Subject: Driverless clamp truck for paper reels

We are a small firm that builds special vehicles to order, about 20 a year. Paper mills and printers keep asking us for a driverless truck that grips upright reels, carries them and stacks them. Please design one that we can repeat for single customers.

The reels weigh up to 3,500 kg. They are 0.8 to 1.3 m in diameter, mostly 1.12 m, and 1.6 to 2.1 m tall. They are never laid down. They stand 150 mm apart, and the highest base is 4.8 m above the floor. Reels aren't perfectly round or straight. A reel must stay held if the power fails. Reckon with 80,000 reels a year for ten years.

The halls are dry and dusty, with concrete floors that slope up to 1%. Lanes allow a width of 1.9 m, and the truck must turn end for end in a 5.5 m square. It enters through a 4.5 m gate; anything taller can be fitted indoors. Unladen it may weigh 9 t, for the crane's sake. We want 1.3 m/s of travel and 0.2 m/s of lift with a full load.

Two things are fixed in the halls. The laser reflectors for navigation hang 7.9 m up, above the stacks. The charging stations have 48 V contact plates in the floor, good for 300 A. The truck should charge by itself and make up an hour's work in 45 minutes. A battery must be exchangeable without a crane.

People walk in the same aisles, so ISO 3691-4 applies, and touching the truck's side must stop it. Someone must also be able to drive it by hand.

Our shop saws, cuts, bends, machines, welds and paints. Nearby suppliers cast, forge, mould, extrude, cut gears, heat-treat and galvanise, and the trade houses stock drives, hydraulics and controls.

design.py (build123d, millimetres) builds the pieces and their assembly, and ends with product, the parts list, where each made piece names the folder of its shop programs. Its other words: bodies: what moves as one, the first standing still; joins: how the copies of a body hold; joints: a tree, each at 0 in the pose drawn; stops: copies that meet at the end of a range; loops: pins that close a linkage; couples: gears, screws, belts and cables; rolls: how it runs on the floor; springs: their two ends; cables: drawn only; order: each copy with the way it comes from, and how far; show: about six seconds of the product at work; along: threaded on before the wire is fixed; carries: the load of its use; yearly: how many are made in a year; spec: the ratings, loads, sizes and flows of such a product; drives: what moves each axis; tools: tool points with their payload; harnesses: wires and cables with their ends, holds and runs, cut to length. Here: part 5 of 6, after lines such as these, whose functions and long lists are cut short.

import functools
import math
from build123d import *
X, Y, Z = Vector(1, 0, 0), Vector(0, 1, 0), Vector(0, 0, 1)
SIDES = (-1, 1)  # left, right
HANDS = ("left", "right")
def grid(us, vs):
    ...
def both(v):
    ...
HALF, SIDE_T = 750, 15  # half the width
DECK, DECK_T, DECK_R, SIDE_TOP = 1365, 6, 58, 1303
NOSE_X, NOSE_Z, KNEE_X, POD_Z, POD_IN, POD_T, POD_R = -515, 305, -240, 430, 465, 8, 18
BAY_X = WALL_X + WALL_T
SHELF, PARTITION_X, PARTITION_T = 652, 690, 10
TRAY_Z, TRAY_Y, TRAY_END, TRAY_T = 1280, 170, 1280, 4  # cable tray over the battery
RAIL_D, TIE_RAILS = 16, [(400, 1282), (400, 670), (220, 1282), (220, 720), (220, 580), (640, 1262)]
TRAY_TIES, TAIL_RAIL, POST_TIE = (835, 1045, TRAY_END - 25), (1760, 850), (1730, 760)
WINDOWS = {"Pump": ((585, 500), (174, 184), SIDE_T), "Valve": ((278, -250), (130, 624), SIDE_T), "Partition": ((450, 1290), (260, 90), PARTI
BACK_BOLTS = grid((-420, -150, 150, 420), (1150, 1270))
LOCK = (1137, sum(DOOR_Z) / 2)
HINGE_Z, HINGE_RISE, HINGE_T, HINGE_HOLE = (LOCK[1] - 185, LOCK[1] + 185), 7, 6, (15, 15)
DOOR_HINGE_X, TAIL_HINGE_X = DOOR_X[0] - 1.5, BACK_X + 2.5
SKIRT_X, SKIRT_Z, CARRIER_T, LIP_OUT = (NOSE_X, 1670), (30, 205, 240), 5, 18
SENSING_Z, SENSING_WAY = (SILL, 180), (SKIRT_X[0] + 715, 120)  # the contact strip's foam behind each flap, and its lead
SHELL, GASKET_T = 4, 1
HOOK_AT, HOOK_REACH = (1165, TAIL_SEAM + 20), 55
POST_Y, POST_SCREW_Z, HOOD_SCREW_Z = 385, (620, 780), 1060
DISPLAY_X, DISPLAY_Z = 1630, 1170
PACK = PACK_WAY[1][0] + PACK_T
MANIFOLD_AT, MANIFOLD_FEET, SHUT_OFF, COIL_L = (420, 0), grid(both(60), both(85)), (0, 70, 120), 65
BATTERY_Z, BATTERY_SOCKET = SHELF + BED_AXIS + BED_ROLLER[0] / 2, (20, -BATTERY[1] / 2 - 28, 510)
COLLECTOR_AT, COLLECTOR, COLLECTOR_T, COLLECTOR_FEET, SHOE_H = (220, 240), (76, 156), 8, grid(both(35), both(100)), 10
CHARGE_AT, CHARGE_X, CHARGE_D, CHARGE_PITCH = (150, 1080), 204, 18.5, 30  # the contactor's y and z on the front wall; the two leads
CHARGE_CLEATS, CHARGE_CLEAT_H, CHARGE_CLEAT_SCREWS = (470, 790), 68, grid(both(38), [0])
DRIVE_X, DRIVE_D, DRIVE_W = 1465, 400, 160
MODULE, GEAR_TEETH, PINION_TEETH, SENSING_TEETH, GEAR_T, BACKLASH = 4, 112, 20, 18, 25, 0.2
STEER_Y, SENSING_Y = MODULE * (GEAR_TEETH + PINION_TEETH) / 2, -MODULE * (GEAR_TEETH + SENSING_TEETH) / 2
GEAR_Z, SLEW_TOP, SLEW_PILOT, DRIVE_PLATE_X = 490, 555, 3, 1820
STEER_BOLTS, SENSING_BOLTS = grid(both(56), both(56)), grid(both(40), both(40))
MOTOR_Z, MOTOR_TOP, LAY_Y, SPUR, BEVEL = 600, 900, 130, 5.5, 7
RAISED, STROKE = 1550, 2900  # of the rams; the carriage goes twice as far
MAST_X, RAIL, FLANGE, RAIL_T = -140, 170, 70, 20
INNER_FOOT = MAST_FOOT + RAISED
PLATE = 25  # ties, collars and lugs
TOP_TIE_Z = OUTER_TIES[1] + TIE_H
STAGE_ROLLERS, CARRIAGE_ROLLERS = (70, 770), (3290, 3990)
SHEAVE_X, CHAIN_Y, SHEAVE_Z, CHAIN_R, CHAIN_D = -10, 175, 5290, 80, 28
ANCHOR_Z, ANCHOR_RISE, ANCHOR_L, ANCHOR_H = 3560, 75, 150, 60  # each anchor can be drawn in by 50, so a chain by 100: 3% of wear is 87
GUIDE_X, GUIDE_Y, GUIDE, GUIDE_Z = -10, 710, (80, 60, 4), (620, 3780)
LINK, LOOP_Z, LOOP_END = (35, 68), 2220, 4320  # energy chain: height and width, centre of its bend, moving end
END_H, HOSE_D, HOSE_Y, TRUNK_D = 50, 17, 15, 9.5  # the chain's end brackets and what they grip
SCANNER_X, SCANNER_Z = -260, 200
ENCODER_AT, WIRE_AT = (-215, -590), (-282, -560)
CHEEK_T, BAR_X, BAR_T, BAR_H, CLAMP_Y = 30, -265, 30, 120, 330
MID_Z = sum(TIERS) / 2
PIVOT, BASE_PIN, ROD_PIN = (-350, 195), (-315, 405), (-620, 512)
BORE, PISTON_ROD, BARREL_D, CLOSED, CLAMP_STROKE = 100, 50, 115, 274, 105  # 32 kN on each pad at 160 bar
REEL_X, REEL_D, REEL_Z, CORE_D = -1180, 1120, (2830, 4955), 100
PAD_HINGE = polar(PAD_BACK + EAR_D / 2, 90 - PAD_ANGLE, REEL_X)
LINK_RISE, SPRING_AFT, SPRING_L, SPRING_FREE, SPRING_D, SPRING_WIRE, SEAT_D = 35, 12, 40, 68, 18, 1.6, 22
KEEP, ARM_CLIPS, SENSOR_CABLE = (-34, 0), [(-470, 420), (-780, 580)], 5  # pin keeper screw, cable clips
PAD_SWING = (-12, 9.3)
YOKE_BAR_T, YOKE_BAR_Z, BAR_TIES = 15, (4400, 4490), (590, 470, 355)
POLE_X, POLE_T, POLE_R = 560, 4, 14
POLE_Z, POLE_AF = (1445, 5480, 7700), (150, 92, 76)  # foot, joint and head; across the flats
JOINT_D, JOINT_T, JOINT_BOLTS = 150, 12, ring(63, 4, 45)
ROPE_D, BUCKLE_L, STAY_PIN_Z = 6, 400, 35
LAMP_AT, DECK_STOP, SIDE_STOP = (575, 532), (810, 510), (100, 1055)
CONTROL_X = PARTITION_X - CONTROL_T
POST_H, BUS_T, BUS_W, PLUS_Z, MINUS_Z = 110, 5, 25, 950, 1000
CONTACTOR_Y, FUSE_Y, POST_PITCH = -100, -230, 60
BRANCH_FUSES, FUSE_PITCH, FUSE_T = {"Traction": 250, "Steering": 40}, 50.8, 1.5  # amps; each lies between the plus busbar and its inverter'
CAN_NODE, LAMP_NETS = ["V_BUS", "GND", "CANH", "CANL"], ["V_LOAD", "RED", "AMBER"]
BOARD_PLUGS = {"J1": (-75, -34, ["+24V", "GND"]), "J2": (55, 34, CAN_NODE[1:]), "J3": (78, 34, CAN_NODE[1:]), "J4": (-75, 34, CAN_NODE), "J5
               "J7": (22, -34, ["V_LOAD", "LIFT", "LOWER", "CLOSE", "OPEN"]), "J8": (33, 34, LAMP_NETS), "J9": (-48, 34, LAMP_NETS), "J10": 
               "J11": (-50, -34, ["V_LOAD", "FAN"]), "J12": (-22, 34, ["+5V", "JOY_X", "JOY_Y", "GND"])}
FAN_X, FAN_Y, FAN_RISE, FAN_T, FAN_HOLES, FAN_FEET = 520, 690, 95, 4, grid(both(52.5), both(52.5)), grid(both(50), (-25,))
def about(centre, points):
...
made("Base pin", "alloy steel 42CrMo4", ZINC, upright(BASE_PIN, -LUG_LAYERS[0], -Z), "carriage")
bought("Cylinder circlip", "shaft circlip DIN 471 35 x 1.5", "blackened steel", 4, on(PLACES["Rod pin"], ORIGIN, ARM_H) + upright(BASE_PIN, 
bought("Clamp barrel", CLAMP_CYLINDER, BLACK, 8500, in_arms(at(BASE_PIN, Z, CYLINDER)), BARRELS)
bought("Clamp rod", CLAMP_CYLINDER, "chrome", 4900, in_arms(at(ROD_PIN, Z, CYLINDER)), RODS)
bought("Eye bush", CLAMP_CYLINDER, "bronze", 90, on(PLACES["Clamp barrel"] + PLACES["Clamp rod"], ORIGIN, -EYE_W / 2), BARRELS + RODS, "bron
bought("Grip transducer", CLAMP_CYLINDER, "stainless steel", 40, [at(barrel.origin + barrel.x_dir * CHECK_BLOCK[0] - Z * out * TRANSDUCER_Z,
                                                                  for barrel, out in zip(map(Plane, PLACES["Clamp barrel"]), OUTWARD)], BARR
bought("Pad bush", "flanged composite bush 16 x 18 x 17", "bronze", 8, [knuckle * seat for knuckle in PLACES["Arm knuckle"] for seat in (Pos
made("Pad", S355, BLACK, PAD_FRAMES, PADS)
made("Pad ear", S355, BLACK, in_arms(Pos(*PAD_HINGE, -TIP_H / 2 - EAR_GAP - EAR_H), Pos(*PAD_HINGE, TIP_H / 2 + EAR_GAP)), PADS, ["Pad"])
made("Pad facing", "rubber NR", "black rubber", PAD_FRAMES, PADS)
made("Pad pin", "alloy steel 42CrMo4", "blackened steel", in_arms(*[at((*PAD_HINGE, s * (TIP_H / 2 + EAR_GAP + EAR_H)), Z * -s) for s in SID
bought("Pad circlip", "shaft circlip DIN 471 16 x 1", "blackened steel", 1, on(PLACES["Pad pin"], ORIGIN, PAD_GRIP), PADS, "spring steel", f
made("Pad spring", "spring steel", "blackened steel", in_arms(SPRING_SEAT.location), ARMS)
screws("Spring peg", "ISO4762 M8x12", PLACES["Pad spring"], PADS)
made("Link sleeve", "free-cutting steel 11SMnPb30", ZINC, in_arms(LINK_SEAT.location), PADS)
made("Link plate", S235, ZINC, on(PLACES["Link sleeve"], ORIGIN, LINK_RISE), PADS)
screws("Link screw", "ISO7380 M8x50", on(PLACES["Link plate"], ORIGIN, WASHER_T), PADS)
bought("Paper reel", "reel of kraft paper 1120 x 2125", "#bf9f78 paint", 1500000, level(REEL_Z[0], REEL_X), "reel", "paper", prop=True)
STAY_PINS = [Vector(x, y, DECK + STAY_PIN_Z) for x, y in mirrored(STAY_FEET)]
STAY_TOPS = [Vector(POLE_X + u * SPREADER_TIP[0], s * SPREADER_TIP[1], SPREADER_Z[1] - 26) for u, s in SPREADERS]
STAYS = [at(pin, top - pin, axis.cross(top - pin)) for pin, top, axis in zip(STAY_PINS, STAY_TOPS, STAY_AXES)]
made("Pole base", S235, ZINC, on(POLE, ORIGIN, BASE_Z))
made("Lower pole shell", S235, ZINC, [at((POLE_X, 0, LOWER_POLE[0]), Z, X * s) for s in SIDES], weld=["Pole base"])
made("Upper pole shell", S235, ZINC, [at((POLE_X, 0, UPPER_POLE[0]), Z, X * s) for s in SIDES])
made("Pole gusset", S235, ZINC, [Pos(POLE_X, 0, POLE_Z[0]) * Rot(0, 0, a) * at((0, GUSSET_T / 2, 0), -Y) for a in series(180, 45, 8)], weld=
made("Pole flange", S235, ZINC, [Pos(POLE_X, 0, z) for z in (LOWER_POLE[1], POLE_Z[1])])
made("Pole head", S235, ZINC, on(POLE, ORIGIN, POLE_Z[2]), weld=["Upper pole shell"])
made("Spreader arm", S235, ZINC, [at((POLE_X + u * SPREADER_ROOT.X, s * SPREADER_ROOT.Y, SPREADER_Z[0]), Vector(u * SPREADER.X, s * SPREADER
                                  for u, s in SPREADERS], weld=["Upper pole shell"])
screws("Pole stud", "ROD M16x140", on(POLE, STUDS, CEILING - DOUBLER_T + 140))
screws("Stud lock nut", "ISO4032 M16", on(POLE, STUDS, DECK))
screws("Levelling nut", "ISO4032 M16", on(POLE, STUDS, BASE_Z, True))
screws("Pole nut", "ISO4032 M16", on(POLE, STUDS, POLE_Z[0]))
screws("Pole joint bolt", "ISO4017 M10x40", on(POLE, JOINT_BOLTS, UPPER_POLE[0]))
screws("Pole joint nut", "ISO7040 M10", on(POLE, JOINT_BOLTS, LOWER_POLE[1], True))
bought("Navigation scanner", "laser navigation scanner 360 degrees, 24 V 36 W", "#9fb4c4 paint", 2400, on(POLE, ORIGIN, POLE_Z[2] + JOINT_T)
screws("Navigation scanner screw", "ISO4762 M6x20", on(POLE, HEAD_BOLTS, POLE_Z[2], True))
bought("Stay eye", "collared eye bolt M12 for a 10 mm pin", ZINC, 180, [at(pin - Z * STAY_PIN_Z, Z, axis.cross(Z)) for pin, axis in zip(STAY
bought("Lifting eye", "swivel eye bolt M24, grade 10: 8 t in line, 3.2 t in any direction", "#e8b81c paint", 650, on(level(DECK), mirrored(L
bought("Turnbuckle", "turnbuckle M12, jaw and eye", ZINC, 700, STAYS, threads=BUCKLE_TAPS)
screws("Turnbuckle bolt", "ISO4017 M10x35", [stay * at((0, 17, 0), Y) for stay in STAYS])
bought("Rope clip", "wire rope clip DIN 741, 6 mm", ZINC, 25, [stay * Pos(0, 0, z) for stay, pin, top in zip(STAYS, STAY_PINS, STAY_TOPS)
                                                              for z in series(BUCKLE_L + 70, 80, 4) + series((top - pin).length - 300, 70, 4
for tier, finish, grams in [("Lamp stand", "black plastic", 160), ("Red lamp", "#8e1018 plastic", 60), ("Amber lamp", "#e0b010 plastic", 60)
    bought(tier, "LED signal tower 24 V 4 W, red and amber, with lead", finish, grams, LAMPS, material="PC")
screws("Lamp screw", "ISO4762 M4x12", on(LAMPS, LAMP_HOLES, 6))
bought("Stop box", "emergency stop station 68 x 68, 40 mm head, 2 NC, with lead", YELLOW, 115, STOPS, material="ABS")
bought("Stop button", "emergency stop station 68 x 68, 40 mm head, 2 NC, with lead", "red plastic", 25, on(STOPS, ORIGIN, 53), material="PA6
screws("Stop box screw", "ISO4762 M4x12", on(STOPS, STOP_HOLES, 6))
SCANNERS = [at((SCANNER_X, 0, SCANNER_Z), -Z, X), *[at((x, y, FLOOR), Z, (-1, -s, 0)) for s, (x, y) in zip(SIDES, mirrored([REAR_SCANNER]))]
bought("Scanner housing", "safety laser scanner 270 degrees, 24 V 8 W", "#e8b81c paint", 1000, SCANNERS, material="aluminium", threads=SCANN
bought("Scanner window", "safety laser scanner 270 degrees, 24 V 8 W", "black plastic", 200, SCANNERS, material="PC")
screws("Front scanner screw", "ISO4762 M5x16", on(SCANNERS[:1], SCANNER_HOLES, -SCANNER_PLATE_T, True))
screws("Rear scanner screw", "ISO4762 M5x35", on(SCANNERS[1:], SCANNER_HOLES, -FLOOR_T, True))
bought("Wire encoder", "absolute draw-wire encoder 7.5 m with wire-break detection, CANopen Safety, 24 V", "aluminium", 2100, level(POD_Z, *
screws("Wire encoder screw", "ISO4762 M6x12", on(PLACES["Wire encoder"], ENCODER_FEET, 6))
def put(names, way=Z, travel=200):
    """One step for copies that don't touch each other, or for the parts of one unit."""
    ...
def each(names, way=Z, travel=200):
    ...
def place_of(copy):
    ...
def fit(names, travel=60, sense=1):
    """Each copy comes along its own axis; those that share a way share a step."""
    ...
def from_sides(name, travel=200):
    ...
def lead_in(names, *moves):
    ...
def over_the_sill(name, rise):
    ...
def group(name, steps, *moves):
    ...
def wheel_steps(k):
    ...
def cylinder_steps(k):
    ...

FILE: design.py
def arm_steps(k):
    def own(name):
        return share(name, k, 4)

    out = Y * CLAMP[k][0]
    skin = put(own("Arm outer skin")) + put(own("Spring seat"), -out)
    pad = put(own("Pad")) + put(own("Pad ear"), out) + put(own("Pad facing"), -out) + fit(own("Spring peg")) + fit(own("Pad spring"))
    arm = (put(own("Arm inner skin")) + put(own("Rod lug"), out) + group(ARMS[k] + " skin", skin, out * 200) + fit(own("Arm rib")[0], 100, -1) + fit(own("Arm rib")[1], 100) + put(own("Arm knuckle"), -X)
           + put(own("Sensor guard"), Z * OUTWARD[k]) + fit(own("Pad bush"), 20, -1)
           + fit(own("Reel sensor"), 60, EYE_SIDE[k]) + fit(own("Reel sensor screw")) + fit(share("Cable clip", k, 6)) + fit(share("Cable clip screw", k, 6))
           + group(PADS[k], pad, Plane(PLACES["Pad spring"][k]).z_dir * -120) + fit(own("Pad pin"), 140, -1) + fit(own("Pad circlip"), 20)
           + fit(own("Link sleeve")) + fit(own("Link plate")) + fit(own("Link screw")))
    return (group(ARMS[k], arm, Plane(PLACES["Clamp barrel"][k]).x_dir * 500) + fit(own("Pivot pin"), 340, -1) + fit(own("Keeper bolt")) + fit(own("Pivot circlip"), 30)
            + fit(own("Rod pin"), 330, -1) + fit(f"Cylinder circlip-{k + 1}", 30) + fit(own("Magnet carrier"), 20, -1) + fit(own("Pin magnet"), 20, -1))


def door_steps(k, door):
    def own(name):
        return share(name, k, 4)

    steps = put(door) + fit(own("Hinge frame leaf") + own("Hinge door leaf")) + fit(own("Hinge door screw")) + fit(own("Hinge washer")) + fit(own("Hinge nut"))
    if k < 2:
        steps += fit([f"Lock housing-{k + 1}", f"Lock insert-{k + 1}"]) + fit(f"Lock nut-{k + 1}") + lead_in(f"Lock tongue-{k + 1}", Y * SIDES[k] * -8, X * -250, Y * SIDES[k] * -30)
        steps += lead_in(f"Tongue screw-{k + 1}", Y * SIDES[k] * -38, X * -250)
    else:
        steps += fit(f"Keeper screw-{k - 1}") + fit(f"Keeper washer-{k - 1}") + fit(f"Keeper nut-{k - 1}")
    return steps


def hung(k, door):
    side = SIDES[k % 2]
    steps = door_steps(k, door)
    late = steps[-2:] if k < 2 else []  # the tongue goes on from inside
    return group((DOORS + TAIL_DOORS)[k], steps[:len(steps) - len(late)], Y * side * 450) + fit(share("Hinge frame screw", k, 4)) + late


def roller_steps(k):
    return fit(share("Roller inner", k, 2) + share("Roller outer", k, 2)) + fit(share("Thrust cap", k, 2)) + fit(share("Thrust cap screw", k, 2))


def anchor_steps(k):
    return group(f"anchor {k + 1}", put(f"Chain anchor-{k + 1}") + put(f"Anchor top nut-{k + 1}", -Z, 100), Z * 100) + fit(f"Anchor nut-{k + 1}") + fit(f"Anchor lock nut-{k + 1}")


def sensor_steps(k):
    return group(f"{HANDS[k]} angle sensors", put(f"Sensor shelf-{k + 1}") + fit(share("Angle sensor", k, 2)) + fit(share("Angle sensor screw", k, 2), 80), X * -200)


def sheave_steps(k):
    sheave = put(f"Sheave-{k + 1}") + fit([f"Sheave bearing inner-{k + 1}", f"Sheave bearing outer-{k + 1}"]) + fit(share("Sheave spacer", k, 2))
    return group(f"{HANDS[k]} sheave", sheave, Z * -220) + fit(f"Sheave pin-{k + 1}", 115, -1) + fit(f"Sheave circlip-{k + 1}", 20)


def riser_steps(k):
    pipes = put(share("Riser clamp", k, 2)[0]) + put(share("Riser pipe", k, 2)) + put(share("Riser clamp", k, 2)[1], Z, 600) + fit(("Riser union", "Riser cap")[k])
    return group(f"{HANDS[k]} risers", pipes, Y * SIDES[k] * 100, X * 300) + fit(share("Riser bolt", k, 2))


def skirt_steps(k):
    out = Y * SIDES[k]
    return group(f"{HANDS[k]} skirt", put(f"Skirt-{k + 1}") + put(f"Contact strip-{k + 1}", -out), out * 200)


# The crane lays the slabs in while the chassis is still open from above
CHASSIS_STEPS = (put("Floor") + put("Front wall", -X) + put("Bulkhead", X) + from_sides("Side plate") + each("Ballast slab", Z, 1400) + fit("Slab bolt", 260)
                 + each(["Pack skid", "Tie rail-5", "Shelf", "Battery guide", "Stop cleat", "Partition"], Z, 800) + put("Cable tray", X, 650) + put("Door jamb", Z, 100)
                 + put([rail for rail in every("Tie rail") if rail != "Tie rail-5"], Z, 700) + put("Pod plate", -X) + each(["Left pod top", "Right pod top", "Front eye pad", "Left pillar", "Right pillar"], Z, 1000)
                 + put(["Mast lug", "Foot lug"], -X) + group("deck", put("Deck") + put(["Deck doubler", "Eye pad"], -Z), Z * 200) + put("Tail floor", X, 700)
                 + each(["Drive wall", "Hatch post", "Drive plate", "Tail post"], Z, 600) + each(["Tail rail", "Left tail band", "Right tail band", "Apron", "Hood ledge"], X, 700))
DRIVE_STEPS = (put(["Gear case", "Output shaft", "Lay shaft", "Traction stator", "Traction rotor", "Traction brake", "Traction encoder"]) + put(["Drive rim", "Drive tyre"], -Y, 250) + fit("Wheel bolt")
               + put("Steering gear", Z, 550) + put(["Slewing inner ring", "Slewing outer ring"], Z, 550) + fit("Inner ring screw", 100) + fit("Motor terminal bolt")
               + fit(["Phase cleat", "Lead bracket"]) + fit(["Cleat screw", "Lead bracket screw"]))
STEERING_STEPS = put(["Steering motor", "Steering shaft"]) + put("Steering pinion", -Z) + fit("Pinion washer") + fit("Pinion screw")
TANK_STEPS = (each(["Tank floor", "Tank port wall", "Tank wall"], Z, 300) + put("Suction stub", Y) + group("tank lid", put("Tank lid") + put("Return tube", -Z), Z * 250) + put("Suction valve", Y)
              + fit("Tank gasket") + fit("Tank cover") + fit("Tank cover bolt") + fit(["Level gauge", "Gauge bolt"]) + fit(["Drain cock", "Fill coupling"]) + fit("Breather") + fit("Breather screw"))
PACK_STEPS = (put("Pack tray") + group("tank", TANK_STEPS, Z * 200) + put(["Pump motor", "Gear pump"], Y, 700) + put("Manifold") + fit("Tank washer", 350) + fit(["Pack bolt", "Tank bolt"], 350)
              + put(["Return filter", "Filter can"], Z, 250) + fit("Filter screw") + fit("Pump terminal bolt"))
CONTROL_STEPS = (put("Control plate") + fit(list(CASES)) + fit("Case screw", 120) + put(list(BUSBARS), -X) + fit([f"{branch} fuse" for branch in BRANCH_FUSES])
                 + fit(["Busbar bolt", "Fuse bolt", "Terminal bolt"]) + fit("Board standoff") + fit("Interface board", 150) + fit("Board screw"))
PIPE_WAY, COLLECTOR_WAY = (X * -85, Z * 700, X * 65, Z * 300, X * 400), (Z * 260, X * 200, Y * 700)
OUTER_MAST_STEPS = (put("Outer rail-1") + put(share("Tie block", 0, 2), X) + put(["Foot tie", "Outer tie"], X) + put(share("Tie block", 1, 2), -X) + put("Outer rail-2", -X) + put("Top tie", X, 400)
                    + from_sides("Mast collar") + put("Mast back plate", X) + from_sides("Mast foot") + from_sides("Ram seat") + from_sides("Seat gusset") + from_sides("Guide stay") + put("Guide rail", Y)
                    + from_sides("Riser tab", 100) + fit("Switch pad")
                    + from_sides("Chain guide") + put("Scanner arm", -X) + put("Scanner plate", -Z) + put(["Ram barrel", "Ram rod"], Z, 3300) + fit("Ram foot bolt")
                    + put("Lowering valve", -X) + fit("Lowering valve bolt") + lead_in("Left feed pipe", Y * -45, *PIPE_WAY) + lead_in("Right feed pipe", Y * 45, *PIPE_WAY)
                    + anchor_steps(0) + anchor_steps(1) + fit(["Scanner housing-1", "Scanner window-1"]) + fit("Front scanner screw")
                    + put(["Chain end-1", "Chain end-3"], -X) + fit("Chain end screw") + fit("Hose clamp") + fit("Hose clamp screw", 80) + riser_steps(0) + riser_steps(1))
CARRIAGE_STEPS = (put("Carriage cheek-1") + put("Anchor bar", Y) + put("Carriage cheek-2", Y) + put("Carriage bar", -X) + fit(share("Roller stub", 1, 2)) + roller_steps(1)
                  + anchor_steps(2) + anchor_steps(3) + fit(share("Cable clip", 2, 3)) + fit(share("Cable clip screw", 2, 3)))
INNER_MAST_STEPS = (put("Inner rail-1") + put(["Inner foot tie", "Inner tie"], X) + put("Inner rail-2", -X) + group("crown", put("Crown") + each("Sheave hanger", -Z), Z * 300) + fit(share("Roller stub", 0, 2))
                    + roller_steps(0) + sheave_steps(0) + sheave_steps(1) + group("carriage", CARRIAGE_STEPS, Z * -2800) + put("Carriage stop", -Z) + fit("Carriage stop screw"))
CLAMP_STEPS = (put("Clamp plate") + each(["Cylinder yoke", "Frame plate", "Clamp bumper"], -X) + from_sides("Chain bar") + fit("Pivot bush", 40, -1)
               + put("Clamp valve", -X) + fit("Clamp valve screw", 100) + [step for k in range(4) for step in cylinder_steps(k)] + each(["Box spacer", "Junction box"]) + fit("Junction box screw")
               + put("Reel ranger", -X) + fit("Reel ranger screw", 30) + put(["Chain end-2", "Chain end-4"], X) + fit("Chain bar screw")
               + [step for k in range(4) for step in arm_steps(k)] + sensor_steps(0) + sensor_steps(1) + fit("Sensor shelf screw"))
LOWER_POLE_STEPS = put("Pole base") + from_sides("Lower pole shell") + [step for copy in every("Pole gusset") for step in put(copy, Plane(place_of(copy)).x_dir)] + put("Pole flange-1")
UPPER_POLE_STEPS = (put("Pole flange-2") + from_sides("Upper pole shell") + [step for copy in every("Spreader arm") for step in put(copy, Plane(place_of(copy)).x_dir)] + put("Pole head")
                    + put("Navigation scanner") + each("Navigation scanner screw", -Z))
ORDER = [
    *CHASSIS_STEPS, *fit("Lifting eye"), *fit(["Port grommet", "Shelf grommet", "Pole grommet", *(f"{name} window trim" for name in WINDOWS), "Pod gland"], 40), *wheel_steps(0), *wheel_steps(1),
    *group("drive unit", DRIVE_STEPS, Z * -1000), *fit("Outer ring screw", 500), *group("steering drive", STEERING_STEPS, Z * 500),
    *[step for copy, corner in zip(every("Steering motor screw"), STEER_BOLTS) for step in lead_in(copy, Z * 50, Vector(corner) / 4, Z * 450)],
    *put(["Steering encoder", "Encoder pinion"]), *fit("Steering encoder screw"), *fit("Wheel hatch"), *fit("Hatch bolt"),
    *put(every("Scanner housing")[1:] + every("Scanner window")[1:], Z, 700), *fit("Rear scanner screw"),
    *[step for k, s in enumerate(SIDES) for step in lead_in(share("Bed roller stud", k, 2) + share("Bed roller", k, 2), X * s * -40, Z * 100, Y * -1500)],
    *lead_in(share("Bed roller nut", 0, 2), X * -20, Z * 100, X * 100, Y * -1500), *fit(share("Bed roller nut", 1, 2), 20),
    *group("collector", put("Charge collector") + fit(share("Charge terminal bolt", 1, 2)), *COLLECTOR_WAY), *lead_in("Collector screw", *COLLECTOR_WAY),
    *[step for name in ("Charge contactor", "Charge contactor screw", share("Charge terminal bolt", 0, 2), "Charge cleat", "Charge cleat screw") for step in lead_in(name, X * 150, Y * 700)],
    *each("Ballast block", Z, 700), *fit("Ballast rod", 700), *fit("Ballast washer"), *fit("Ballast nut"),
    *group("power pack", PACK_STEPS, Y * 1600), *[step for name in ("Tray washer", "Tray bolt") for step in over_the_sill(name, 50)],
    *group("control plate", CONTROL_STEPS, X * -95, Y * 1500), *each("Control plate bolt", -X, 150),
    *[step for k, s in enumerate(SIDES) for step in group(f"{HANDS[k]} fan", put(f"Fan bracket-{k + 1}") + fit(f"Fan-{k + 1}") + fit(share("Fan screw", k, 2)), Z * 60, Y * s * 200)], *each("Fan bracket bolt"),
    *group("outer mast", OUTER_MAST_STEPS, X * -700), *[step for copy in every("Mast shim") for step in lead_in(copy, Z * 400, Y * -place_of(copy).position.Y / 2, X * -400)],
    *fit("Mast foot bolt", 200), *fit("Foot tie bolt"),
    *[step for copy, (y, _) in zip(every("Mast back bolt"), BACK_BOLTS) for step in lead_in(copy, X * -120, Y * y * 0.45)],
    *group("inner mast", INNER_MAST_STEPS, Z * 3900), *fit("Ram head bolt", 80),
    *group("clamp", CLAMP_STEPS, X * -300), *fit("Clamp screw", 200),
    *put("Wire encoder", -X, 400), *each("Wire encoder screw", Z, 150), *fit("Mast switch"), *fit("Mast switch screw"),
    *from_sides("Skirt rail"), *fit("Skirt screw"), *skirt_steps(0), *skirt_steps(1), *put(["Left corner bumper", "Right corner bumper"], X),
    *fit(["Lamp stand", "Red lamp", "Amber lamp", "Lamp cap"]), *fit("Lamp screw", 20), *fit(["Stop box", "Stop button"]), *fit("Stop box screw"), *fit("Stay eye"),
    *group("display", put("Display plate") + fit("Display") + fit("Display screw"), X * -60, Z * 500), *fit("Display plate screw"),
    *group("console", put("Console") + fit(["Joystick", "Desk stop button", "Key switch"]) + fit("Panel nut", 40), X * 300), *fit(every("Sealing washer")[-len(CONSOLE_SEATS):]), *fit("Console screw"),
    *group("hood", put("Hood") + fit("Aerial gasket") + fit("Aerial") + fit("Aerial nut", 30), Z * 500), *fit(every("Sealing washer")[:-len(CONSOLE_SEATS)]), *fit("Hood screw"),
    *fit("Pole stud"), *fit("Stud lock nut", 130), *put("Levelling nut", Z, 100), *group("lower pole", LOWER_POLE_STEPS, Z * 200), *fit("Pole nut"),
    *group("upper pole", UPPER_POLE_STEPS, Z * 200), *each("Pole joint bolt"), *each("Pole joint nut", -Z, 30), *fit("Turnbuckle"), *fit("Turnbuckle bolt", 120), {"put": every("Rope clip"), "in_place": "threaded"},
    *hung(2, "Left tail door"), *hung(3, "Right tail door"), *put("Tail hook"), *fit("Hook screw"), *fit("Hook lock nut", 20),
    *put(["Battery tray", "Battery cells"], -Y, 1500), *over_the_sill("Battery stop", 40), *from_sides("Door gasket"), *hung(0, "Left battery door"), *hung(1, "Right battery door"),
    *from_sides("Control panel"), *from_sides("Vent panel"), *fit("Panel screw"), *fit("Door buffer"), *put("Data plate", Y), *put("Paper reel", Z, 1800),
]


# ---- Joints
def joint(name, kind, parent, child, point, axis, limits=None, **more):
    return {"name": name, "type": kind, "on": parent, "moves": child, "at": list(Vector(point)), "axis": list(axis), **({"range": list(limits)} if limits else {}), **more}


def arm_angle(length):
    """How far an arm stands open from its grip on this reel, at this length of its cylinder."""
    a, b = math.dist(PIVOT, BASE_PIN), math.dist(PIVOT, ROD_PIN)
    return math.degrees(math.acos((a * a + b * b - CYLINDER.length ** 2) / (2 * a * b)) - math.acos((a * a + b * b - length ** 2) / (2 * a * b)))


def stay_rope(k):
    """From the turnbuckle's eye through its clips and the spreader arm, and back to the last clip."""
    up, top, side = Plane(STAYS[k]).z_dir, STAY_TOPS[k], Plane(PLACES["Spreader arm"][k]).z_dir
    clips = [place_of(copy).position for copy in share("Rope clip", k, len(STAYS))]
    way = [(STAY_PINS[k] + up * (BUCKLE_L + 6), up), *[(clip, up) for clip in clips], (top + side * 16 - up * 14, up), (top + up * 2, -side), (top - side * 16 - up * 14, -up), (clips[-1] + up * 7, -up)]
    return {"d": ROPE_D, "finish": ZINC, "through": [["chassis", list(point), list(heading)] for point, heading in way]}


LIFT, REEL_OUT = (-RAISED, STROKE - RAISED), 900
ARM_RANGE = (round(arm_angle(CLOSED + CLAMP_STROKE), 2), round(arm_angle(CLOSED), 2))
ROD_RANGE = (CLOSED - CYLINDER.length, CLOSED + CLAMP_STROKE - CYLINDER.length)
JOINTS = [
    joint("steering", "hinge", "chassis", "drive unit", (DRIVE_X, 0, GEAR_Z), Z, (-90, 90)),
    joint("traction", "hinge", "drive unit", "drive wheel", (DRIVE_X, 0, DRIVE_D / 2), Y),
    joint("lay shaft", "hinge", "drive unit", "lay shaft", (DRIVE_X, LAY_Y, 400), Z),
    joint("traction rotor", "hinge", "drive unit", "traction rotor", (DRIVE_X, 0, MOTOR_Z), Z),
    joint("steering pinion", "hinge", "chassis", "steering pinion", (DRIVE_X, STEER_Y, GEAR_Z), Z),
    joint("encoder pinion", "hinge", "chassis", "encoder pinion", (DRIVE_X, SENSING_Y, GEAR_Z), Z),
    joint("lift", "slide", "chassis", "inner mast", (MAST_X, 0, INNER_FOOT), Z, LIFT),
    joint("carriage", "slide", "inner mast", "carriage", (MAST_X, 0, CARRIAGE_ROLLERS[0]), Z, LIFT),
    joint("reel", "slide", "carriage", "reel", (REEL_X, 0, MID_Z), -X, (0, REEL_OUT), comes_out=True, holds_by=["Pad facing-1", "Paper reel-1"], after=dict.fromkeys(ARMS, ARM_RANGE[1])),
    *[joint(name, "hinge", STAGES[k // 4], name, STUBS[k].position, Y) for k, name in enumerate(ROLLERS)],
]
STOPS_MET, LOOPS, SPRINGS = [{"joint": "lift", "at": end, "between": ["Ram rod-1", "Ram barrel-1"]} for end in LIFT], [], []
for k, (s, hand) in enumerate(zip(SIDES, HANDS)):
    JOINTS += [
        joint(LOAD_WHEELS[k], "hinge", "chassis", LOAD_WHEELS[k], AXLES[k].position, Y),
        joint(f"{hand} sheave", "hinge", "inner mast", f"{hand} sheave", PLACES["Sheave"][k].position, Y),
        joint(DOORS[k], "hinge", "chassis", DOORS[k], (DOOR_HINGE_X, s * (HALF + HINGE_RISE), LOCK[1]), Z * s, (0, 180), after={f"{hand} door lock": 90}),
        joint(f"{hand} door lock", "hinge", DOORS[k], f"{hand} door lock", LOCKS[k].position, Y, (0, 90), holds_by=[f"Lock housing-{k + 1}", f"Lock insert-{k + 1}"]),
        joint(TAIL_DOORS[k], "hinge", "chassis", TAIL_DOORS[k], (TAIL_HINGE_X, s * (HALF + HINGE_RISE), LOCK[1]), Z * s, (0, 180), after={f"{hand} tail hook": -90}),
        joint(f"{hand} tail hook", "hinge", "chassis", f"{hand} tail hook", (HOOK_AT[0], s * HOOK_AT[1], DECK), Z * s, (-343, 0), holds_by=[f"Hook screw-{k + 1}", f"Tail hook-{k + 1}"]),
    ]
for k, (s, z) in enumerate(CLAMP):
    barrel, spring = Plane(PLACES["Clamp barrel"][k]), Plane(PLACES["Pad spring"][k])
    JOINTS += [
        joint(ARMS[k], "hinge", "carriage", ARMS[k], (PIVOT[0], s * PIVOT[1], z), Z * -s, ARM_RANGE, after={"reel": REEL_OUT}),  # it shuts fully only without this reel
        joint(PADS[k], "hinge", ARMS[k], PADS[k], (PAD_HINGE[0], s * PAD_HINGE[1], z), Z * s, PAD_SWING, after={ARMS[k]: ARM_RANGE[1]}),
        joint(BARRELS[k], "hinge", "carriage", BARRELS[k], barrel.origin, Z * -s),
        joint(RODS[k], "slide", BARRELS[k], RODS[k], barrel.origin, barrel.x_dir, ROD_RANGE),
    ]
    STOPS_MET += [{"joint": ARMS[k], "at": end, "between": [f"Clamp rod-{k + 1}", f"Clamp barrel-{k + 1}"]} for end in ARM_RANGE]
    STOPS_MET += [{"joint": PADS[k], "at": end, "between": [f"{name}-{k + 1}", f"Arm inner skin-{k + 1}"]} for end, name in zip(PAD_SWING, ("Link plate", "Pad"))]
    LOOPS.append({"between": [RODS[k], ARMS[k]], "at": [ROD_PIN[0], s * ROD_PIN[1], z], "axis": [0, 0, 1]})
    SPRINGS.append({"copy": f"Pad spring-{k + 1}", "from": [PADS[k], list(spring.origin)], "to": [ARMS[k], list(spring.offset(SPRING_L).origin)]})

COUPLES = [
    {"follows": "carriage", "drive": "lift", "ratio": 1, "cable": True},  # two leaf chains over the sheaves
    {"follows": "steering pinion", "drive": "steering", "ratio": -GEAR_TEETH / PINION_TEETH, "between": ["Steering pinion-1", "Steering gear-1"]},
    {"follows": "encoder pinion", "drive": "steering", "ratio": -GEAR_TEETH / SENSING_TEETH, "between": ["Encoder pinion-1", "Steering gear-1"]},
    {"follows": "lay shaft", "drive": "traction", "ratio": -BEVEL, "between": ["Lay shaft-1", "Output shaft-1"], "unit": True},
    {"follows": "traction rotor", "drive": "lay shaft", "ratio": -SPUR, "between": ["Traction rotor-1", "Lay shaft-1"], "unit": True},
]
DRIVES = [
    {"joint": "traction", "by": ["Traction stator-1", "Traction rotor-1"], "rated": 880, "peak": 1900, "speed": 430, "brake": True},  # 25 Nm x 38.5
    {"joint": "steering", "by": ["Steering motor-1", "Steering shaft-1"], "rated": 1600, "peak": 2300, "speed": 45, "brake": True},  # 4.8 Nm x 392 x 0.85
    # Rams and clamp cylinders have no brakes: the seated lowering valve and the pilot check valves hold their oil
    {"joint": "lift", "by": ["Ram barrel-1", "Ram rod-1"], "rated": 100000, "peak": 123000, "speed": 125, "brake": True},  # two rams at 130 and 160 bar
    *[{"joint": arm, "by": [f"Clamp barrel-{k + 1}", f"Clamp rod-{k + 1}"], "rated": 23000, "peak": 26300, "speed": 5, "brake": True} for k, arm in enumerate(ARMS)],  # 140 and 160 bar on a lever of 210
]

ROPES = [
    *[{"d": CHAIN_D, "finish": "blackened steel", "through": [  # leaf chains LH1266, 146.8 kN each against 22 kN at the rated load, as round strands
        ["chassis", [SHEAVE_X + CHAIN_R, y, TOP_TIE_Z + PLATE + ANCHOR_RISE + ANCHOR_H], [0, 0, 1]], ["inner mast", [SHEAVE_X + CHAIN_R, y, SHEAVE_Z], [0, 0, 1]], ["inner mast", [SHEAVE_X, y, SHEAVE_Z + CHAIN_R], [-1, 0, 0]],
        ["inner mast", [SHEAVE_X - CHAIN_R, y, SHEAVE_Z], [0, 0, -1]], ["carriage", [SHEAVE_X - CHAIN_R, y, ANCHOR_Z + BAR_T + ANCHOR_RISE + ANCHOR_H], [0, 0, -1]]]} for y in both(CHAIN_Y)],
    *[{"d": LINK[0] - 1, "finish": "black plastic", "through": [  # the two halves of each energy chain, without their links
        ["chassis", [FIXED_LEG, y, FIXED_END], [0, 0, -1]], ["inner mast", [FIXED_LEG, y, LOOP_Z], [0, 0, -1]], ["inner mast", [FIXED_LEG - LOOP_R, y, LOOP_Z - LOOP_R], [-1, 0, 0]],
        ["inner mast", [MOVING_LEG, y, LOOP_Z], [0, 0, 1]], ["carriage", [MOVING_LEG, y, LOOP_END], [0, 0, 1]]]} for y in map(sum, grid(both(GUIDE_Y), both(LINK[1] / 4)))],
    *[stay_rope(k) for k in range(len(STAYS))],
    {"d": 1.5, "finish": "stainless steel", "through": [["chassis", [*WIRE_AT, POD_Z + 120], [0, 0, 1]], ["carriage", [*WIRE_AT, YOKE_BAR_Z[0]], [0, 0, 1]]]},  # the encoder's wire
]
SET_DOWN, BACK_OFF = -REEL_Z[0] / 2, 800
SHOW = [
    {"move": {"lift": SET_DOWN}, "seconds": 1.6},
    {"move": dict.fromkeys(ARMS, ARM_RANGE[1]), "seconds": 0.7},
    {"move": {"traction": math.degrees(BACK_OFF / (DRIVE_D / 2)), "reel": BACK_OFF}, "seconds": 1},
    {"move": {"steering": 60}, "seconds": 0.4},
    {"move": {"steering": 0}, "seconds": 0.4},
    {"move": {"traction": 0, "reel": 0}, "seconds": 1},
    {"move": dict.fromkeys(ARMS, 0), "seconds": 0.7},
    {"move": {"lift": 900}, "seconds": 2},
]


# ---- Wiring and hoses but for the mast and the clamp
FREE_LENGTHS = {  # of the runs, in their order
    "Charging plus": [570], "Collector plus": [305, 330, 370], "Collector minus": [815, 330, 370], "Charging coil": [435, 250, 400], "Pump phases": [380, 380, 380],
    "Battery": [535, 455, 705], "Traction phases": [530, 211, 211, 520, 108, 565, 500, 108, 610, 510, 108], "Steering phases": [415, 211, 211, 475, 405, 405],
    "Converter feed": [495, 330], "Board supply": [270], "Safety supply": [280, 181, 320], "Computer supply": [640, 331, 325], "Contactor coil": [570], "Steering torque off": [570],
    "Traction torque off": [220], "Pump torque off": [200], "Computer bus": [525], "Safety bus": [235], "Steering bus": [310], "Traction bus": [195], "Pump bus": [200],
    "Traction feedback": [655, 211, 211, 375, 125], "Steering feedback": [580, 211, 211, 470], "Tail": [770, 570, 211, 211, 790, 235, 585, 575, 390, 855, 610, 290],
    "Display": [940, 211, 211, 380], "Aerial": [315, 365, 211, 420], "Brake and speed": [1025, 211, 211, 375, 170, 920, 125], "Steering angle": [930, 211, 211, 725],
    "Left rear scanner": [870, 211, 211, 860, 720], "Right rear scanner": [1300, 211, 211, 860, 720], "Left side stop": [610], "Left deck stop": [225, 605], "Left lamp": [255, 251, 675],
    "Left fan": [145, 221, 335], "Right side stop": [410, 251, 251, 251, 735], "Right deck stop": [225, 350, 241, 241, 241, 530], "Right lamp": [315, 301, 690],
    "Right fan": [145, 301, 281, 340], "Navigation": [6865, 261, 325], "Valves": [280, 415], "Shut-off valve": [445, 380, 121, 365], "Front scanner": [290, 310, 725],
    "Lift encoder": [285, 300, 440], "Left skirt": [580, 365, 220], "Right skirt": [575, 280, 300, 300, 350, 215], "Mast switch": [295, 675, 280, 310, 230, 320, 215], "Suction hose": [200],
    "Pressure hose": [320], "Return hose": [505], "Lift hose": [955, 381], "Clamp trunk": [555, 370, 1180, 381, 381, 381, 381, 860, 4010, 190, 121, 290], "Lower closing hose": [1930],
    "Closing hose": [980, 4010, 158, 245, 710], "Lower opening hose": [2005], "Opening hose": [940, 4010, 198, 245, 750], "Clamp valve": [540], "Reel ranger": [120],
    "Lower left reel sensor": [240, 380, 580, 495, 220], "Lower left angle sensor": [620], "Lower left rod hose": [490], "Lower left bore hose": [485], "Lower left grip": [420],
    "Upper left reel sensor": [240, 375, 310], "Upper left angle sensor": [545], "Upper left rod hose": [490], "Upper left bore hose": [485], "Upper left grip": [420],
    "Lower right reel sensor": [240, 380, 595, 495, 220], "Lower right angle sensor": [620], "Lower right rod hose": [490], "Lower right bore hose": [485], "Lower right grip": [420],
    "Upper right reel sensor": [240, 375, 330], "Upper right angle sensor": [545], "Upper right rod hose": [490], "Upper right bore hose": [485], "Upper right grip": [420],
}
HARNESSES, CROSSING = [], 25
ON_BENCH, BEFORE_MAST, ON_CLAMP_FRAME, BEFORE_COVERS, AFTER_POLE = "Board screw-1", "Control plate bolt-4", "Chain bar screw-1", "Display plate screw-1", "Rope clip-1"


def end(copy, by, point, out, **more):
    return {"on": copy if copy[-1].isdigit() else copy + "-1", "by": by, "at": list(Vector(point)), "out": list(out), **more}


def socket(unit, k, by="M12 5", **more):
    (y, z), size = CASES[unit]
    return end(unit, by, (CONTROL_X - size[2] - SOCKET_H, *about((y, z), SOCKETS[unit])[k]), -X, keyed="numbered sleeves", **more)


def header(reference):
    return {"board": "Interface board-1", "ref": reference, "keyed": "coding pins"}


def lug(bolt, out, **more):
    return end(bolt, "ring M8", place_of(bolt).position, out, row=list(Plane(place_of(bolt)).z_dir), **more)


def tie(copy, point, along, off):
    """A cable tie at this point of a face; the bundle lies off that face."""
    return {"tie": copy, "at": list(Vector(point)), "along": list(along), "off": off}


def slant(s, way=X):
    """A bundle that crosses a rail is tied to it aslant."""
    return way * math.cos(math.radians(CROSSING)) + Y * s * math.sin(math.radians(CROSSING))


def on_rail(k, y, along=Y, off=Z):
    x, z = TIE_RAILS[k]
    return tie(f"Tie rail-{k + 1}", Vector(x, y, z) + off * RAIL_D / 2, along, off)


def on_tray(y):
    return [tie("Cable tray-1", (x, y, TRAY_Z + TRAY_T), X, Z) for x in TRAY_TIES]


def on_drive(s):
    return tie("Lead bracket-1", (DRIVE_X + LEAD_X, s * LEAD_TIE[0], MOTOR_TOP + BRAKE_H + LEAD_TIE[1]), Z, -X)


def on_encoder(s):
    return end("Traction encoder", "M12 5", (DRIVE_X, s * 17, MOTOR_TOP + BRAKE_H + 35), Z, keyed="numbered sleeves")


def down_to_collector(k):
    cleats = [{"by": copy, "at": [CHARGE_X, COLLECTOR_AT[1] + SIDES[k] * CHARGE_PITCH / 2, z], "along": [0, 0, -1]} for copy, z in zip(every("Charge cleat"), CHARGE_CLEATS)]
    return [*cleats[::-1], lug(f"Charge terminal bolt-{k + 3}", Z, mm2=150)]

def in_clip(k):
    clip = Plane(PLACES["Cable clip"][k])
    return {"by": f"Cable clip-{k + 1}", "at": list(clip.from_local_coords((0, 12, 4.5))), "along": list(clip.x_dir)}


def cable(kind, d, nets, amps=0.2, pins=None):
    """Pins: where the cores lie in a round plug."""
    colours = ("brown", "blue", "black", "white", "grey", "pink", "green", "yellow")
    return {"kind": "black " + kind, "d": d, "pins": pins, "cores": [(net, colours[k], amps if k < 2 else min(amps, 0.8)) for k, net in enumerate(nets)]}


def hose(bore, d):
    return {"kind": f"black hydraulic hose DN{bore}", "d": d}


def harness(name, *leads, after=BEFORE_COVERS):
    """Each lead is a cable, or a wire as (net, size, amps, kind), followed by its end, its holds and points, and its other end."""
    nodes, spans, wires, cables, taken = [], {}, [], [], {}

    def pin(p, standard):
        """Round plugs follow their standard; other ends are filled from pin 1 on."""
        taken[p] = taken.get(p, 0) + 1
        return str(standard[taken[p] - 1] if standard and nodes[int(p[1:]) - 1].get("by", "").startswith(("M8", "M12")) else taken[p])

    for what, *way in leads:
        last, points, passed = None, [], []
        for stop in way:
            if not isinstance(stop, dict):
                points.append(list(Vector(stop)))
                continue
            nodes += [stop] * (stop not in nodes)
            passed.append(f"p{nodes.index(stop) + 1}")
            if last and (passed[-1], last) not in spans:
                spans.setdefault((last, passed[-1]), points)
            last, points = passed[-1], []
        if isinstance(what, dict):
            cores = [[net, pin(passed[0], what["pins"]), pin(last, what["pins"]), *rest] for net, *rest in what.get("cores", [])]
            cables.append({"kind": what["kind"], "d": what["d"], "from": passed[0], "to": last, **({"cores": cores} if cores else {})})
        else:
            wires.append([what[0], *(f"{p}.{pin(p, SUPPLY_PINS)}" for p in (passed[0], last)), f"{what[1]} mm2 {what[3]}", what[2]])
    ends, holds = {}, {}
    for k, node in enumerate(nodes):
        if "off" in node:
            sizes = [what["d"] if isinstance(what, dict) else 2 + 1.35 * math.sqrt(what[1]) for what, *way in leads if node in [stop for stop in way if isinstance(stop, dict)]]
            node = {"tie": node["tie"], "at": list(Vector(node["at"]) + node["off"] * (math.hypot(*sizes) * (0.6 if sizes[1:] else 0.5) + 0.3)), "along": node["along"]}
        (holds if "along" in node else ends)[f"p{k + 1}"] = node
    lengths = FREE_LENGTHS.get(name) or [0] * len(spans)
    runs = [{"via": [a, length, *points, b], "chain": all("Chain end" in holds.get(p, {}).get("by", "") for p in (a, b))} for ((a, b), points), length in zip(spans.items(), lengths, strict=True)]
    HARNESSES.append({"name": name, "after": after, "ends": ends, "holds": holds, "runs": runs, "wires": wires, "cables": cables})


def through_the_chain(k, y):
    """Past the top tie, over the guide's top and through the energy chain."""
    s = SIDES[k]
    return [(-64, s * (y - 100), 3490), (-55, s * (y - 125), 3790), (-42, s * (y - 65), 3880),
            {"by": f"Chain end-{2 * k + 1}", "at": [FIXED_LEG, s * y, FIXED_END + END_H / 2], "along": [0, 0, -1]}, (FIXED_LEG, s * y, LOOP_Z), (FIXED_LEG - LOOP_R, s * y, LOOP_Z - LOOP_R), (MOVING_LEG, s * y, LOOP_Z),
            {"by": f"Chain end-{2 * k + 2}", "at": [MOVING_LEG, s * y, LOOP_END + END_H / 2], "along": [0, 0, -1]}]


TOP, LOW, FRONT_TOP, FRONT_LOW, UNDER, BACK_TOP = range(len(TIE_RAILS))
SAFETY, COMPUTER = "Safety controller", "Vehicle computer"
CAN_PINS, SENSOR_PINS, SUPPLY_PINS, DATA_PINS = (2, 3, 4, 5), (1, 3, 4, 2), (1, 3), (1, 2, 6, 4, 5, 8)  # CiA 303-1, with the screen on the shell; IEC 60947-5-2; T coding; Ethernet on eight poles
BUS_CABLE, LINK_CABLE = cable("4x0.34 screened cable", 6, CAN_NODE, 0.3, CAN_PINS), cable("3x0.34 screened cable", 5, CAN_NODE[1:], pins=CAN_PINS[1:])
SENSOR_LEAD, THIN_LEAD = (cable("3x0.25 robot cable", d, ["V_BUS", "GND", "SIGNAL"], 0.05, SENSOR_PINS) for d in (SENSOR_CABLE, 4))


def stop_cable(name):
    return cable("4x0.34 cable", 5, [f"{name}_{channel}" for channel in ("A1", "A2", "B1", "B2")], 0.02)


def data_cable(name, amps, mm2=0.34):
    return cable(f"6x{mm2} screened cable", 7, ["+24V", "GND", *(f"{name}_{line}" for line in ("TX+", "TX-", "RX+", "RX-"))], amps, DATA_PINS)


def safe_sensor_cable(name, kind="4x0.34 cable", d=5):
    return cable(kind, d, ["+24V", "GND", f"{name}_A", f"{name}_B"], 0.1, SENSOR_PINS)


def supply_cable(amps):
    return cable("2x1.5 cable", 6.5, ["+24V", "GND"], amps, SUPPLY_PINS)


# Power
BATTERY_PLUG = end("Battery tray", "heavy-duty 2", place_of("Battery tray-1").position + Vector(BATTERY_SOCKET), -X, row=[0, 0, 1], amps=640, mm2=150, after="Battery tray-1")
FROM_BATTERY = [BATTERY_PLUG, (800, -685, 1210), (742, -630, 1260), (730, -540, 1290), (695, -440, 1295), on_rail(BACK_TOP, -370, slant(-1))]
CONVERTER_INLET = socket("Converter", 3, "M12 power 4")
STEER_PLUG = end("Steering motor", "M40 6", (DRIVE_X + 22, STEER_Y + 22, STEER_TOP), Z)
harness("Battery", (("B+", 150, 400, "silicone red"), *FROM_BATTERY, (500, -310, 1200), lug("Terminal bolt-10", Z, mm2=150)),
        (("B-", 150, 400, "silicone black"), *FROM_BATTERY, (470, -330, 1220), (520, -100, 1030), lug("Busbar bolt-7", -Y, mm2=150)), after=BEFORE_MAST)  # narrow-palm tube lugs
harness("Charging plus", (("B+C", 150, 260, "silicone red"), lug("Busbar bolt-8", Z, mm2=150), (480, -130, 1115), (330, -80, 1100), lug("Charge terminal bolt-1", -Y, mm2=150)), after=BEFORE_MAST)
harness("Collector plus", (("CHARGE+", 150, 260, "silicone red"), lug("Charge terminal bolt-2", -Z, mm2=150), *down_to_collector(0)), after=BEFORE_MAST)
harness("Collector minus", (("B-", 150, 260, "silicone black"), lug("Busbar bolt-5", Z, mm2=150), (450, 440, 1180), (240, 290, 1030), *down_to_collector(1)), after=BEFORE_MAST)
harness("Charging coil", (cable("4x0.34 cable", 5, ["CHARGE_COIL+", "CHARGE_COIL-", "CHARGE_MIRROR_1", "CHARGE_MIRROR_2"], 0.5), end("Charge contactor", "lead", (BAY_X + 40, CHARGE_AT[0] - 50, CHARGE_AT[1]), -Y),
                          (200, 10, 950), on_rail(FRONT_LOW, -60), on_rail(FRONT_LOW, -300), (400, -390, 770), socket(SAFETY, 21)))
harness("Pump phases", *[((f"PUMP_{phase}", 120, 350, "silicone black"), lug(f"Terminal bolt-{k + 1}", -Z, mm2=120), (610, place_of(f"Terminal bolt-{k + 1}").position.Y, SHELF),
                          lug(f"Pump terminal bolt-{k + 1}", Z, mm2=120)) for k, phase in enumerate("UVW")], after=BEFORE_MAST)
harness("Traction phases", *[((f"DRIVE_{phase}", 50, 170, "silicone black"), lug(f"Terminal bolt-{k + 4}", Z, mm2=50), (560, 130, 1260), (640, 25, 1297), *on_tray(20), (1350, y, 1200),
                              {"by": "Phase cleat-1", "at": [DRIVE_X + TERMINAL_X - CLEAT_T / 2, y, CLEAT_Z], "along": [0, 0, -1]}, lug(f"Motor terminal bolt-{k + 1}", Z, mm2=50))
                             for k, (phase, y) in enumerate(zip("UVW", PHASE_Y))], after=BEFORE_MAST)
harness("Steering phases", *[((f"STEER_{phase}", 10, 32, "flex black"), lug(f"Terminal bolt-{k + 7}", Z), (620, 100, 1275), *on_tray(100), (1420, 230, 1220), STEER_PLUG) for k, phase in enumerate("UVW")], after=BEFORE_MAST)
harness("Converter feed", (("B+F", 1.5, 8, "flex red"), end("Main fuse", "ferrule", (620, FUSE_Y + 30, PLUS_Z - 25), -Z), (560, -150, 875), (510, 100, 850), CONVERTER_INLET),
        (("B-", 1.5, 8, "flex black"), lug("Busbar bolt-6", -Y), (530, 180, 960), (510, 170, 830), CONVERTER_INLET), after=ON_BENCH)
harness("Board supply", (supply_cable(5), socket("Converter", 0, "M12 power 4"), (515, -20, 765), header("J1")), after=ON_BENCH)
harness("Safety supply", (supply_cable(6), socket("Converter", 1, "M12 power 4"), on_rail(LOW, -60, off=X), on_rail(LOW, -240, off=X), socket(SAFETY, 8, "M12 power 4")))
harness("Computer supply", (supply_cable(4), socket("Converter", 2, "M12 power 4"), (450, 110, 900), on_rail(TOP, 0, off=X), on_rail(TOP, -330, off=X), socket(COMPUTER, 1, "M12 power 4")))
harness("Contactor coil", (cable("6x0.34 cable", 6, ["COIL+", "COIL-", "PRECHARGE+", "PRECHARGE-", "MIRROR_1", "MIRROR_2"], 0.5), end("Line contactor", "lead", (610, CONTACTOR_Y, PLUS_Z + 25), Z),
                           (610, -200, 1020), (610, -310, 960), (510, -330, 850), socket(SAFETY, 6, "M12 8")), after=ON_BENCH)
harness("Steering torque off", (stop_cable("STO"), socket(SAFETY, 17), (470, -280, 960), (450, -50, 1020), socket("Steering inverter", 3)), after=ON_BENCH)
harness("Traction torque off", (stop_cable("STO"), socket("Steering inverter", 4), (470, 185, 1030), socket("Traction inverter", 3)), after=ON_BENCH)
harness("Pump torque off", (stop_cable("STO"), socket("Traction inverter", 4), (475, 385, 1048), socket("Pump inverter", 1)), after=ON_BENCH)

# CAN bus, ended by 120 ohms in the pump inverter and in the clamp valve; feedback
harness("Computer bus", (LINK_CABLE, header("J2"), (490, -270, 900), (490, -380, 1080), socket(COMPUTER, 4)), after=ON_BENCH)
harness("Safety bus", (LINK_CABLE, header("J3"), (525, -310, 815), socket(SAFETY, 10)), after=ON_BENCH)
harness("Steering bus", (BUS_CABLE, header("J4"), (490, -10, 880), socket("Steering inverter", 0)), after=ON_BENCH)
harness("Traction bus", (BUS_CABLE, socket("Steering inverter", 1), (475, 165, 910), socket("Traction inverter", 0)), after=ON_BENCH)
harness("Pump bus", (BUS_CABLE, socket("Traction inverter", 1), (475, 380, 910), socket("Pump inverter", 0)), after=ON_BENCH)
harness("Traction feedback", (cable("4x0.25 screened robot cable", 5.5, ["ENC_5V", "ENC_0V", "ENC_A", "ENC_B"], 0.1, SENSOR_PINS), socket("Traction inverter", 2), (470, 160, 1170), (580, 70, 1320), *on_tray(60),
                              (1430, 50, 1300), on_drive(1), on_encoder(1)), after=BEFORE_MAST)
harness("Steering feedback", (cable("6x0.34 screened cable", 7, ["HOLD+", "HOLD-", "ABS_5V", "ABS_0V", "ABS_D+", "ABS_D-"], 0.5), socket("Steering inverter", 2, "M12 8"), (475, 50, 1160), (600, 80, 1280), *on_tray(80),
                              (1400, 190, 1190), end("Steering motor", "M12 8", (DRIVE_X - 30, STEER_Y - 30, STEER_TOP), Z)), after=BEFORE_MAST)

# Tail
TO_TAIL = [on_rail(TOP, -260), (500, -90, 1305), *on_tray(-80)]
TO_DESK = [*TO_TAIL, (1420, -230, 1170), (1620, -250, 900), tie("Tail rail-1", (TAIL_RAIL[0], -200, TAIL_RAIL[1] + RAIL_D / 2), slant(1), Z)]


def under_desk(name, plane, poles=4):
    return [plane.origin - plane.z_dir * 110 - Y * 40, end(name, f"pluggable 3.81 {poles}", plane.origin - plane.z_dir * 35, -plane.z_dir, row=[0, 1, 0], keyed="coding pins")]


harness("Tail",
        (cable("4x0.34 cable", 5, BOARD_PLUGS["J12"][2], 0.02), header("J12"), (440, -200, 900), (400, -350, 1200), *TO_DESK, *under_desk("Joystick", JOYSTICK, 8)),
        (stop_cable("ENABLE"), socket(SAFETY, 15), (460, -440, 1030), (410, -410, 1230), *TO_DESK, *under_desk("Joystick", JOYSTICK, 8)),
        (stop_cable("MODE"), socket(SAFETY, 14), (460, -480, 1030), (400, -420, 1230), *TO_DESK, *under_desk("Key switch", DESK_KEY, 6)),
        (cable("2x0.34 cable", 4, ["ON_1", "ON_2"], 0.01), socket("Converter", 4, "M8 4"), (420, -150, 900), (385, -350, 1200), *TO_DESK, *under_desk("Key switch", DESK_KEY, 6)),
        (stop_cable("DESK"), socket(SAFETY, 11), (440, -400, 1000), (420, -400, 1240), *TO_DESK, *under_desk("Desk stop button", DESK_STOP)), after=BEFORE_MAST)
harness("Display", (data_cable("HMI", 0.4), socket(COMPUTER, 2, "M12 8"), (440, -440, 1200), (470, -300, 1330), (600, -50, 1320), *on_tray(-40), (1420, -45, 1240), end("Display", "M12 8", (DISPLAY_X, -50, DISPLAY_Z - 20), -X)), after=BEFORE_MAST)
harness("Aerial", ({"kind": "coax", "d": 3}, socket(COMPUTER, 3, "SMA"), (540, -410, 1170), on_rail(BACK_TOP, -250), (660, -100, 1310), *on_tray(-60)[:2], (1250, -60, 1292), end("Aerial", "SMA", AERIAL.offset(GASKET_T - 22).origin, -AERIAL.z_dir)),
        after=BEFORE_MAST)
TO_DRIVE = [(540, -60, 1230), *on_tray(-20), (1430, -40, 1300), on_drive(-1)]
harness("Brake and speed",
        (cable("2x0.75 robot cable", 5.5, ["BRAKE+", "BRAKE-"], 2, (4, 3)), socket(SAFETY, 9), (460, -350, 1000), *TO_DRIVE, end("Traction brake", "M12 5", (DRIVE_X, -56, MOTOR_TOP + BRAKE_H), Z, keyed="B coding")),
        (safe_sensor_cable("SPEED", "4x0.25 screened robot cable", 5.5), socket(SAFETY, 16), (450, -360, 1060), *TO_DRIVE, on_encoder(-1)), after=BEFORE_MAST)
harness("Steering angle", (safe_sensor_cable("ANGLE", "4x0.34 screened cable", 6), socket(SAFETY, 13), (440, -480, 1040), (540, -190, 1220), *on_tray(-120), (1400, -220, 1130), (1460, -258, 850),
                           end("Steering encoder", "M12 5", (DRIVE_X, SENSING_Y, SENSING_TOP), Z)), after=BEFORE_MAST)
for k, (s, hand) in enumerate(zip(SIDES, HANDS)):
    scanner = Plane(SCANNERS[k + 1])
    harness(f"{hand.capitalize()} rear scanner", (data_cable(f"REAR{k}", 0.4), socket(SAFETY, (7, 12)[k], "M12 8"), *([(450, -380, 980), (540, -170, 1230)], [(400, -480, 1020), (380, -100, 1150), (520, 135, 1300)])[k],
                                                  *on_tray(s * 140), (1450, s * 340, 1170), (1660, s * 405, 920), tie(f"Tail post-{k + 1}", (POST_TIE[0], s * POST_Y, POST_TIE[1]), Z, Y * s), (1705, s * 520, 450),
                                                  end(f"Scanner housing-{k + 2}", "M12 8", scanner.from_local_coords((52, 0, 40)), scanner.x_dir, exit=[0, 0, 1])), after=BEFORE_MAST)

# Deck and sides
for k, (s, hand) in enumerate(zip(SIDES, HANDS)):
    title = hand.capitalize()
    harness(f"{title} side stop", (stop_cable(f"SIDE{k}"), end(f"Stop box-{k + 3}", "lead", (SIDE_STOP[0], s * HALF, SIDE_STOP[1]), Y * -s), (142, s * 680, SIDE_STOP[1]),
                                   *[on_rail(FRONT_TOP, y, off=-Z) for y in (500, 250, 0, -250)[:4 * k]], socket(SAFETY, (0, 2)[k])))
    harness(f"{title} deck stop", (stop_cable(f"DECK{k}"), end(f"Stop box-{k + 1}", "lead", (DECK_STOP[0], s * DECK_STOP[1], DECK), -Z), on_rail(BACK_TOP, s * 480, slant(s)),
                                   *[on_rail(TOP, y, off=-X) for y in (300, 60, -180, -420)[:4 * k]], (430, -570 + 30 * k, 1050), socket(SAFETY, (1, 3)[k])))
    harness(f"{title} lamp", (cable("3x0.34 cable", 4.5, LAMP_NETS), end(f"Lamp stand-{k + 1}", "lead", (LAMP_AT[0], s * LAMP_AT[1], DECK), -Z),
                              *[on_rail(TOP, y, off=-Z) for y in ((-450, -200), (350, 50))[k]], (420, (-160, -60)[k], 950), header(("J8", "J9")[k])))
    harness(f"{title} fan", (cable("2x0.34 cable", 4, BOARD_PLUGS[("J10", "J11")[k]][2]), end(f"Fan-{k + 1}", "lead", (FAN_X - 60, s * (FAN_Y + 12), SHELF + 60), -X),
                             *[on_rail(LOW, y) for y in ((-600, -380), (600, 300, 20))[k]], header(("J10", "J11")[k])))
harness("Navigation", (data_cable("NAV", 1.5, 0.5), end("Navigation scanner", "lead", (POLE_X, 0, POLE_Z[2] + JOINT_T), -Z), (POLE_X, 0, POLE_Z[1]), (POLE_X, 0, DECK), (570, -50, 1240),
                       on_rail(BACK_TOP, -200, off=-Z), on_rail(BACK_TOP, -460, off=-Z), (500, -560, 1190), socket(COMPUTER, 0, "M12 8")), after=AFTER_POLE)

# Below the shelf
harness("Valves", (cable("5x0.75 cable", 7, BOARD_PLUGS["J7"][2], 1.5), header("J7"), on_rail(LOW, -160, slant(-1)), (290, -120, 640), end("Manifold", "Deutsch 6", (*MANIFOLD_AT, PACK + 150), Z, row=[0, 1, 0])))
harness("Shut-off valve", (cable("5x0.5 cable", 6, ["SHUT+", "SHUT-", "LOAD+", "LOAD-", "LOAD"], 1), socket(SAFETY, 5), on_rail(LOW, -210, slant(1)), (290, -170, 640), on_rail(UNDER, 40, off=X),
                           on_rail(UNDER, 160, off=X), (350, 260, 480), end("Manifold", "M12 5", MANIFOLD[0].position + Vector(SHUT_OFF) + Y * COIL_L, Y)))
harness("Front scanner", (data_cable("FRONT", 0.4), socket(SAFETY, 4, "M12 8"), on_rail(LOW, -340, slant(-1)), (280, -280, 640), on_rail(UNDER, -150, off=X), (230, -40, 450), (142, -22, 400), (50, -20, 260),
                          end("Scanner housing-1", "M12 8", (SCANNER_X + 52, 0, SCANNER_Z - 40), X)))
harness("Lift encoder", (BUS_CABLE, header("J6"), on_rail(LOW, -280, slant(1)), (290, -380, 650), on_rail(UNDER, -470, slant(1)), (142, -518, 562), (60, -575, 530),
                         end("Wire encoder", "M12 5", (ENCODER_AT[0] + 42, ENCODER_AT[1] - 40, POD_Z + 66), X)))
STRIP_LEADS = [end(f"Contact strip-{k + 1}", "lead", (SENSING_WAY[0], s * (HALF + CARRIER_T), SENSING_WAY[1]), Y * -s) for k, s in enumerate(SIDES)]


def up_to_safety(k, y):
    """Through the shelf; the plug is screwed on once the lead is threaded."""
    return [(270, y, 640), on_rail(LOW, y - 100, slant(-1), -Z), socket(SAFETY, k, fitted_in_place=True)]


harness("Left skirt", (stop_cable("SKIRT0"), STRIP_LEADS[0], (205, -680, 200), (235, -680, 530), on_rail(UNDER, -590, off=X), *up_to_safety(18, -440)))
harness("Right skirt", (stop_cable("SKIRT1"), STRIP_LEADS[1], (215, 680, 200), (230, 690, 520), *[on_rail(UNDER, y, off=-Z) for y in (600, 330, 40, -250)], *up_to_safety(19, -380)))
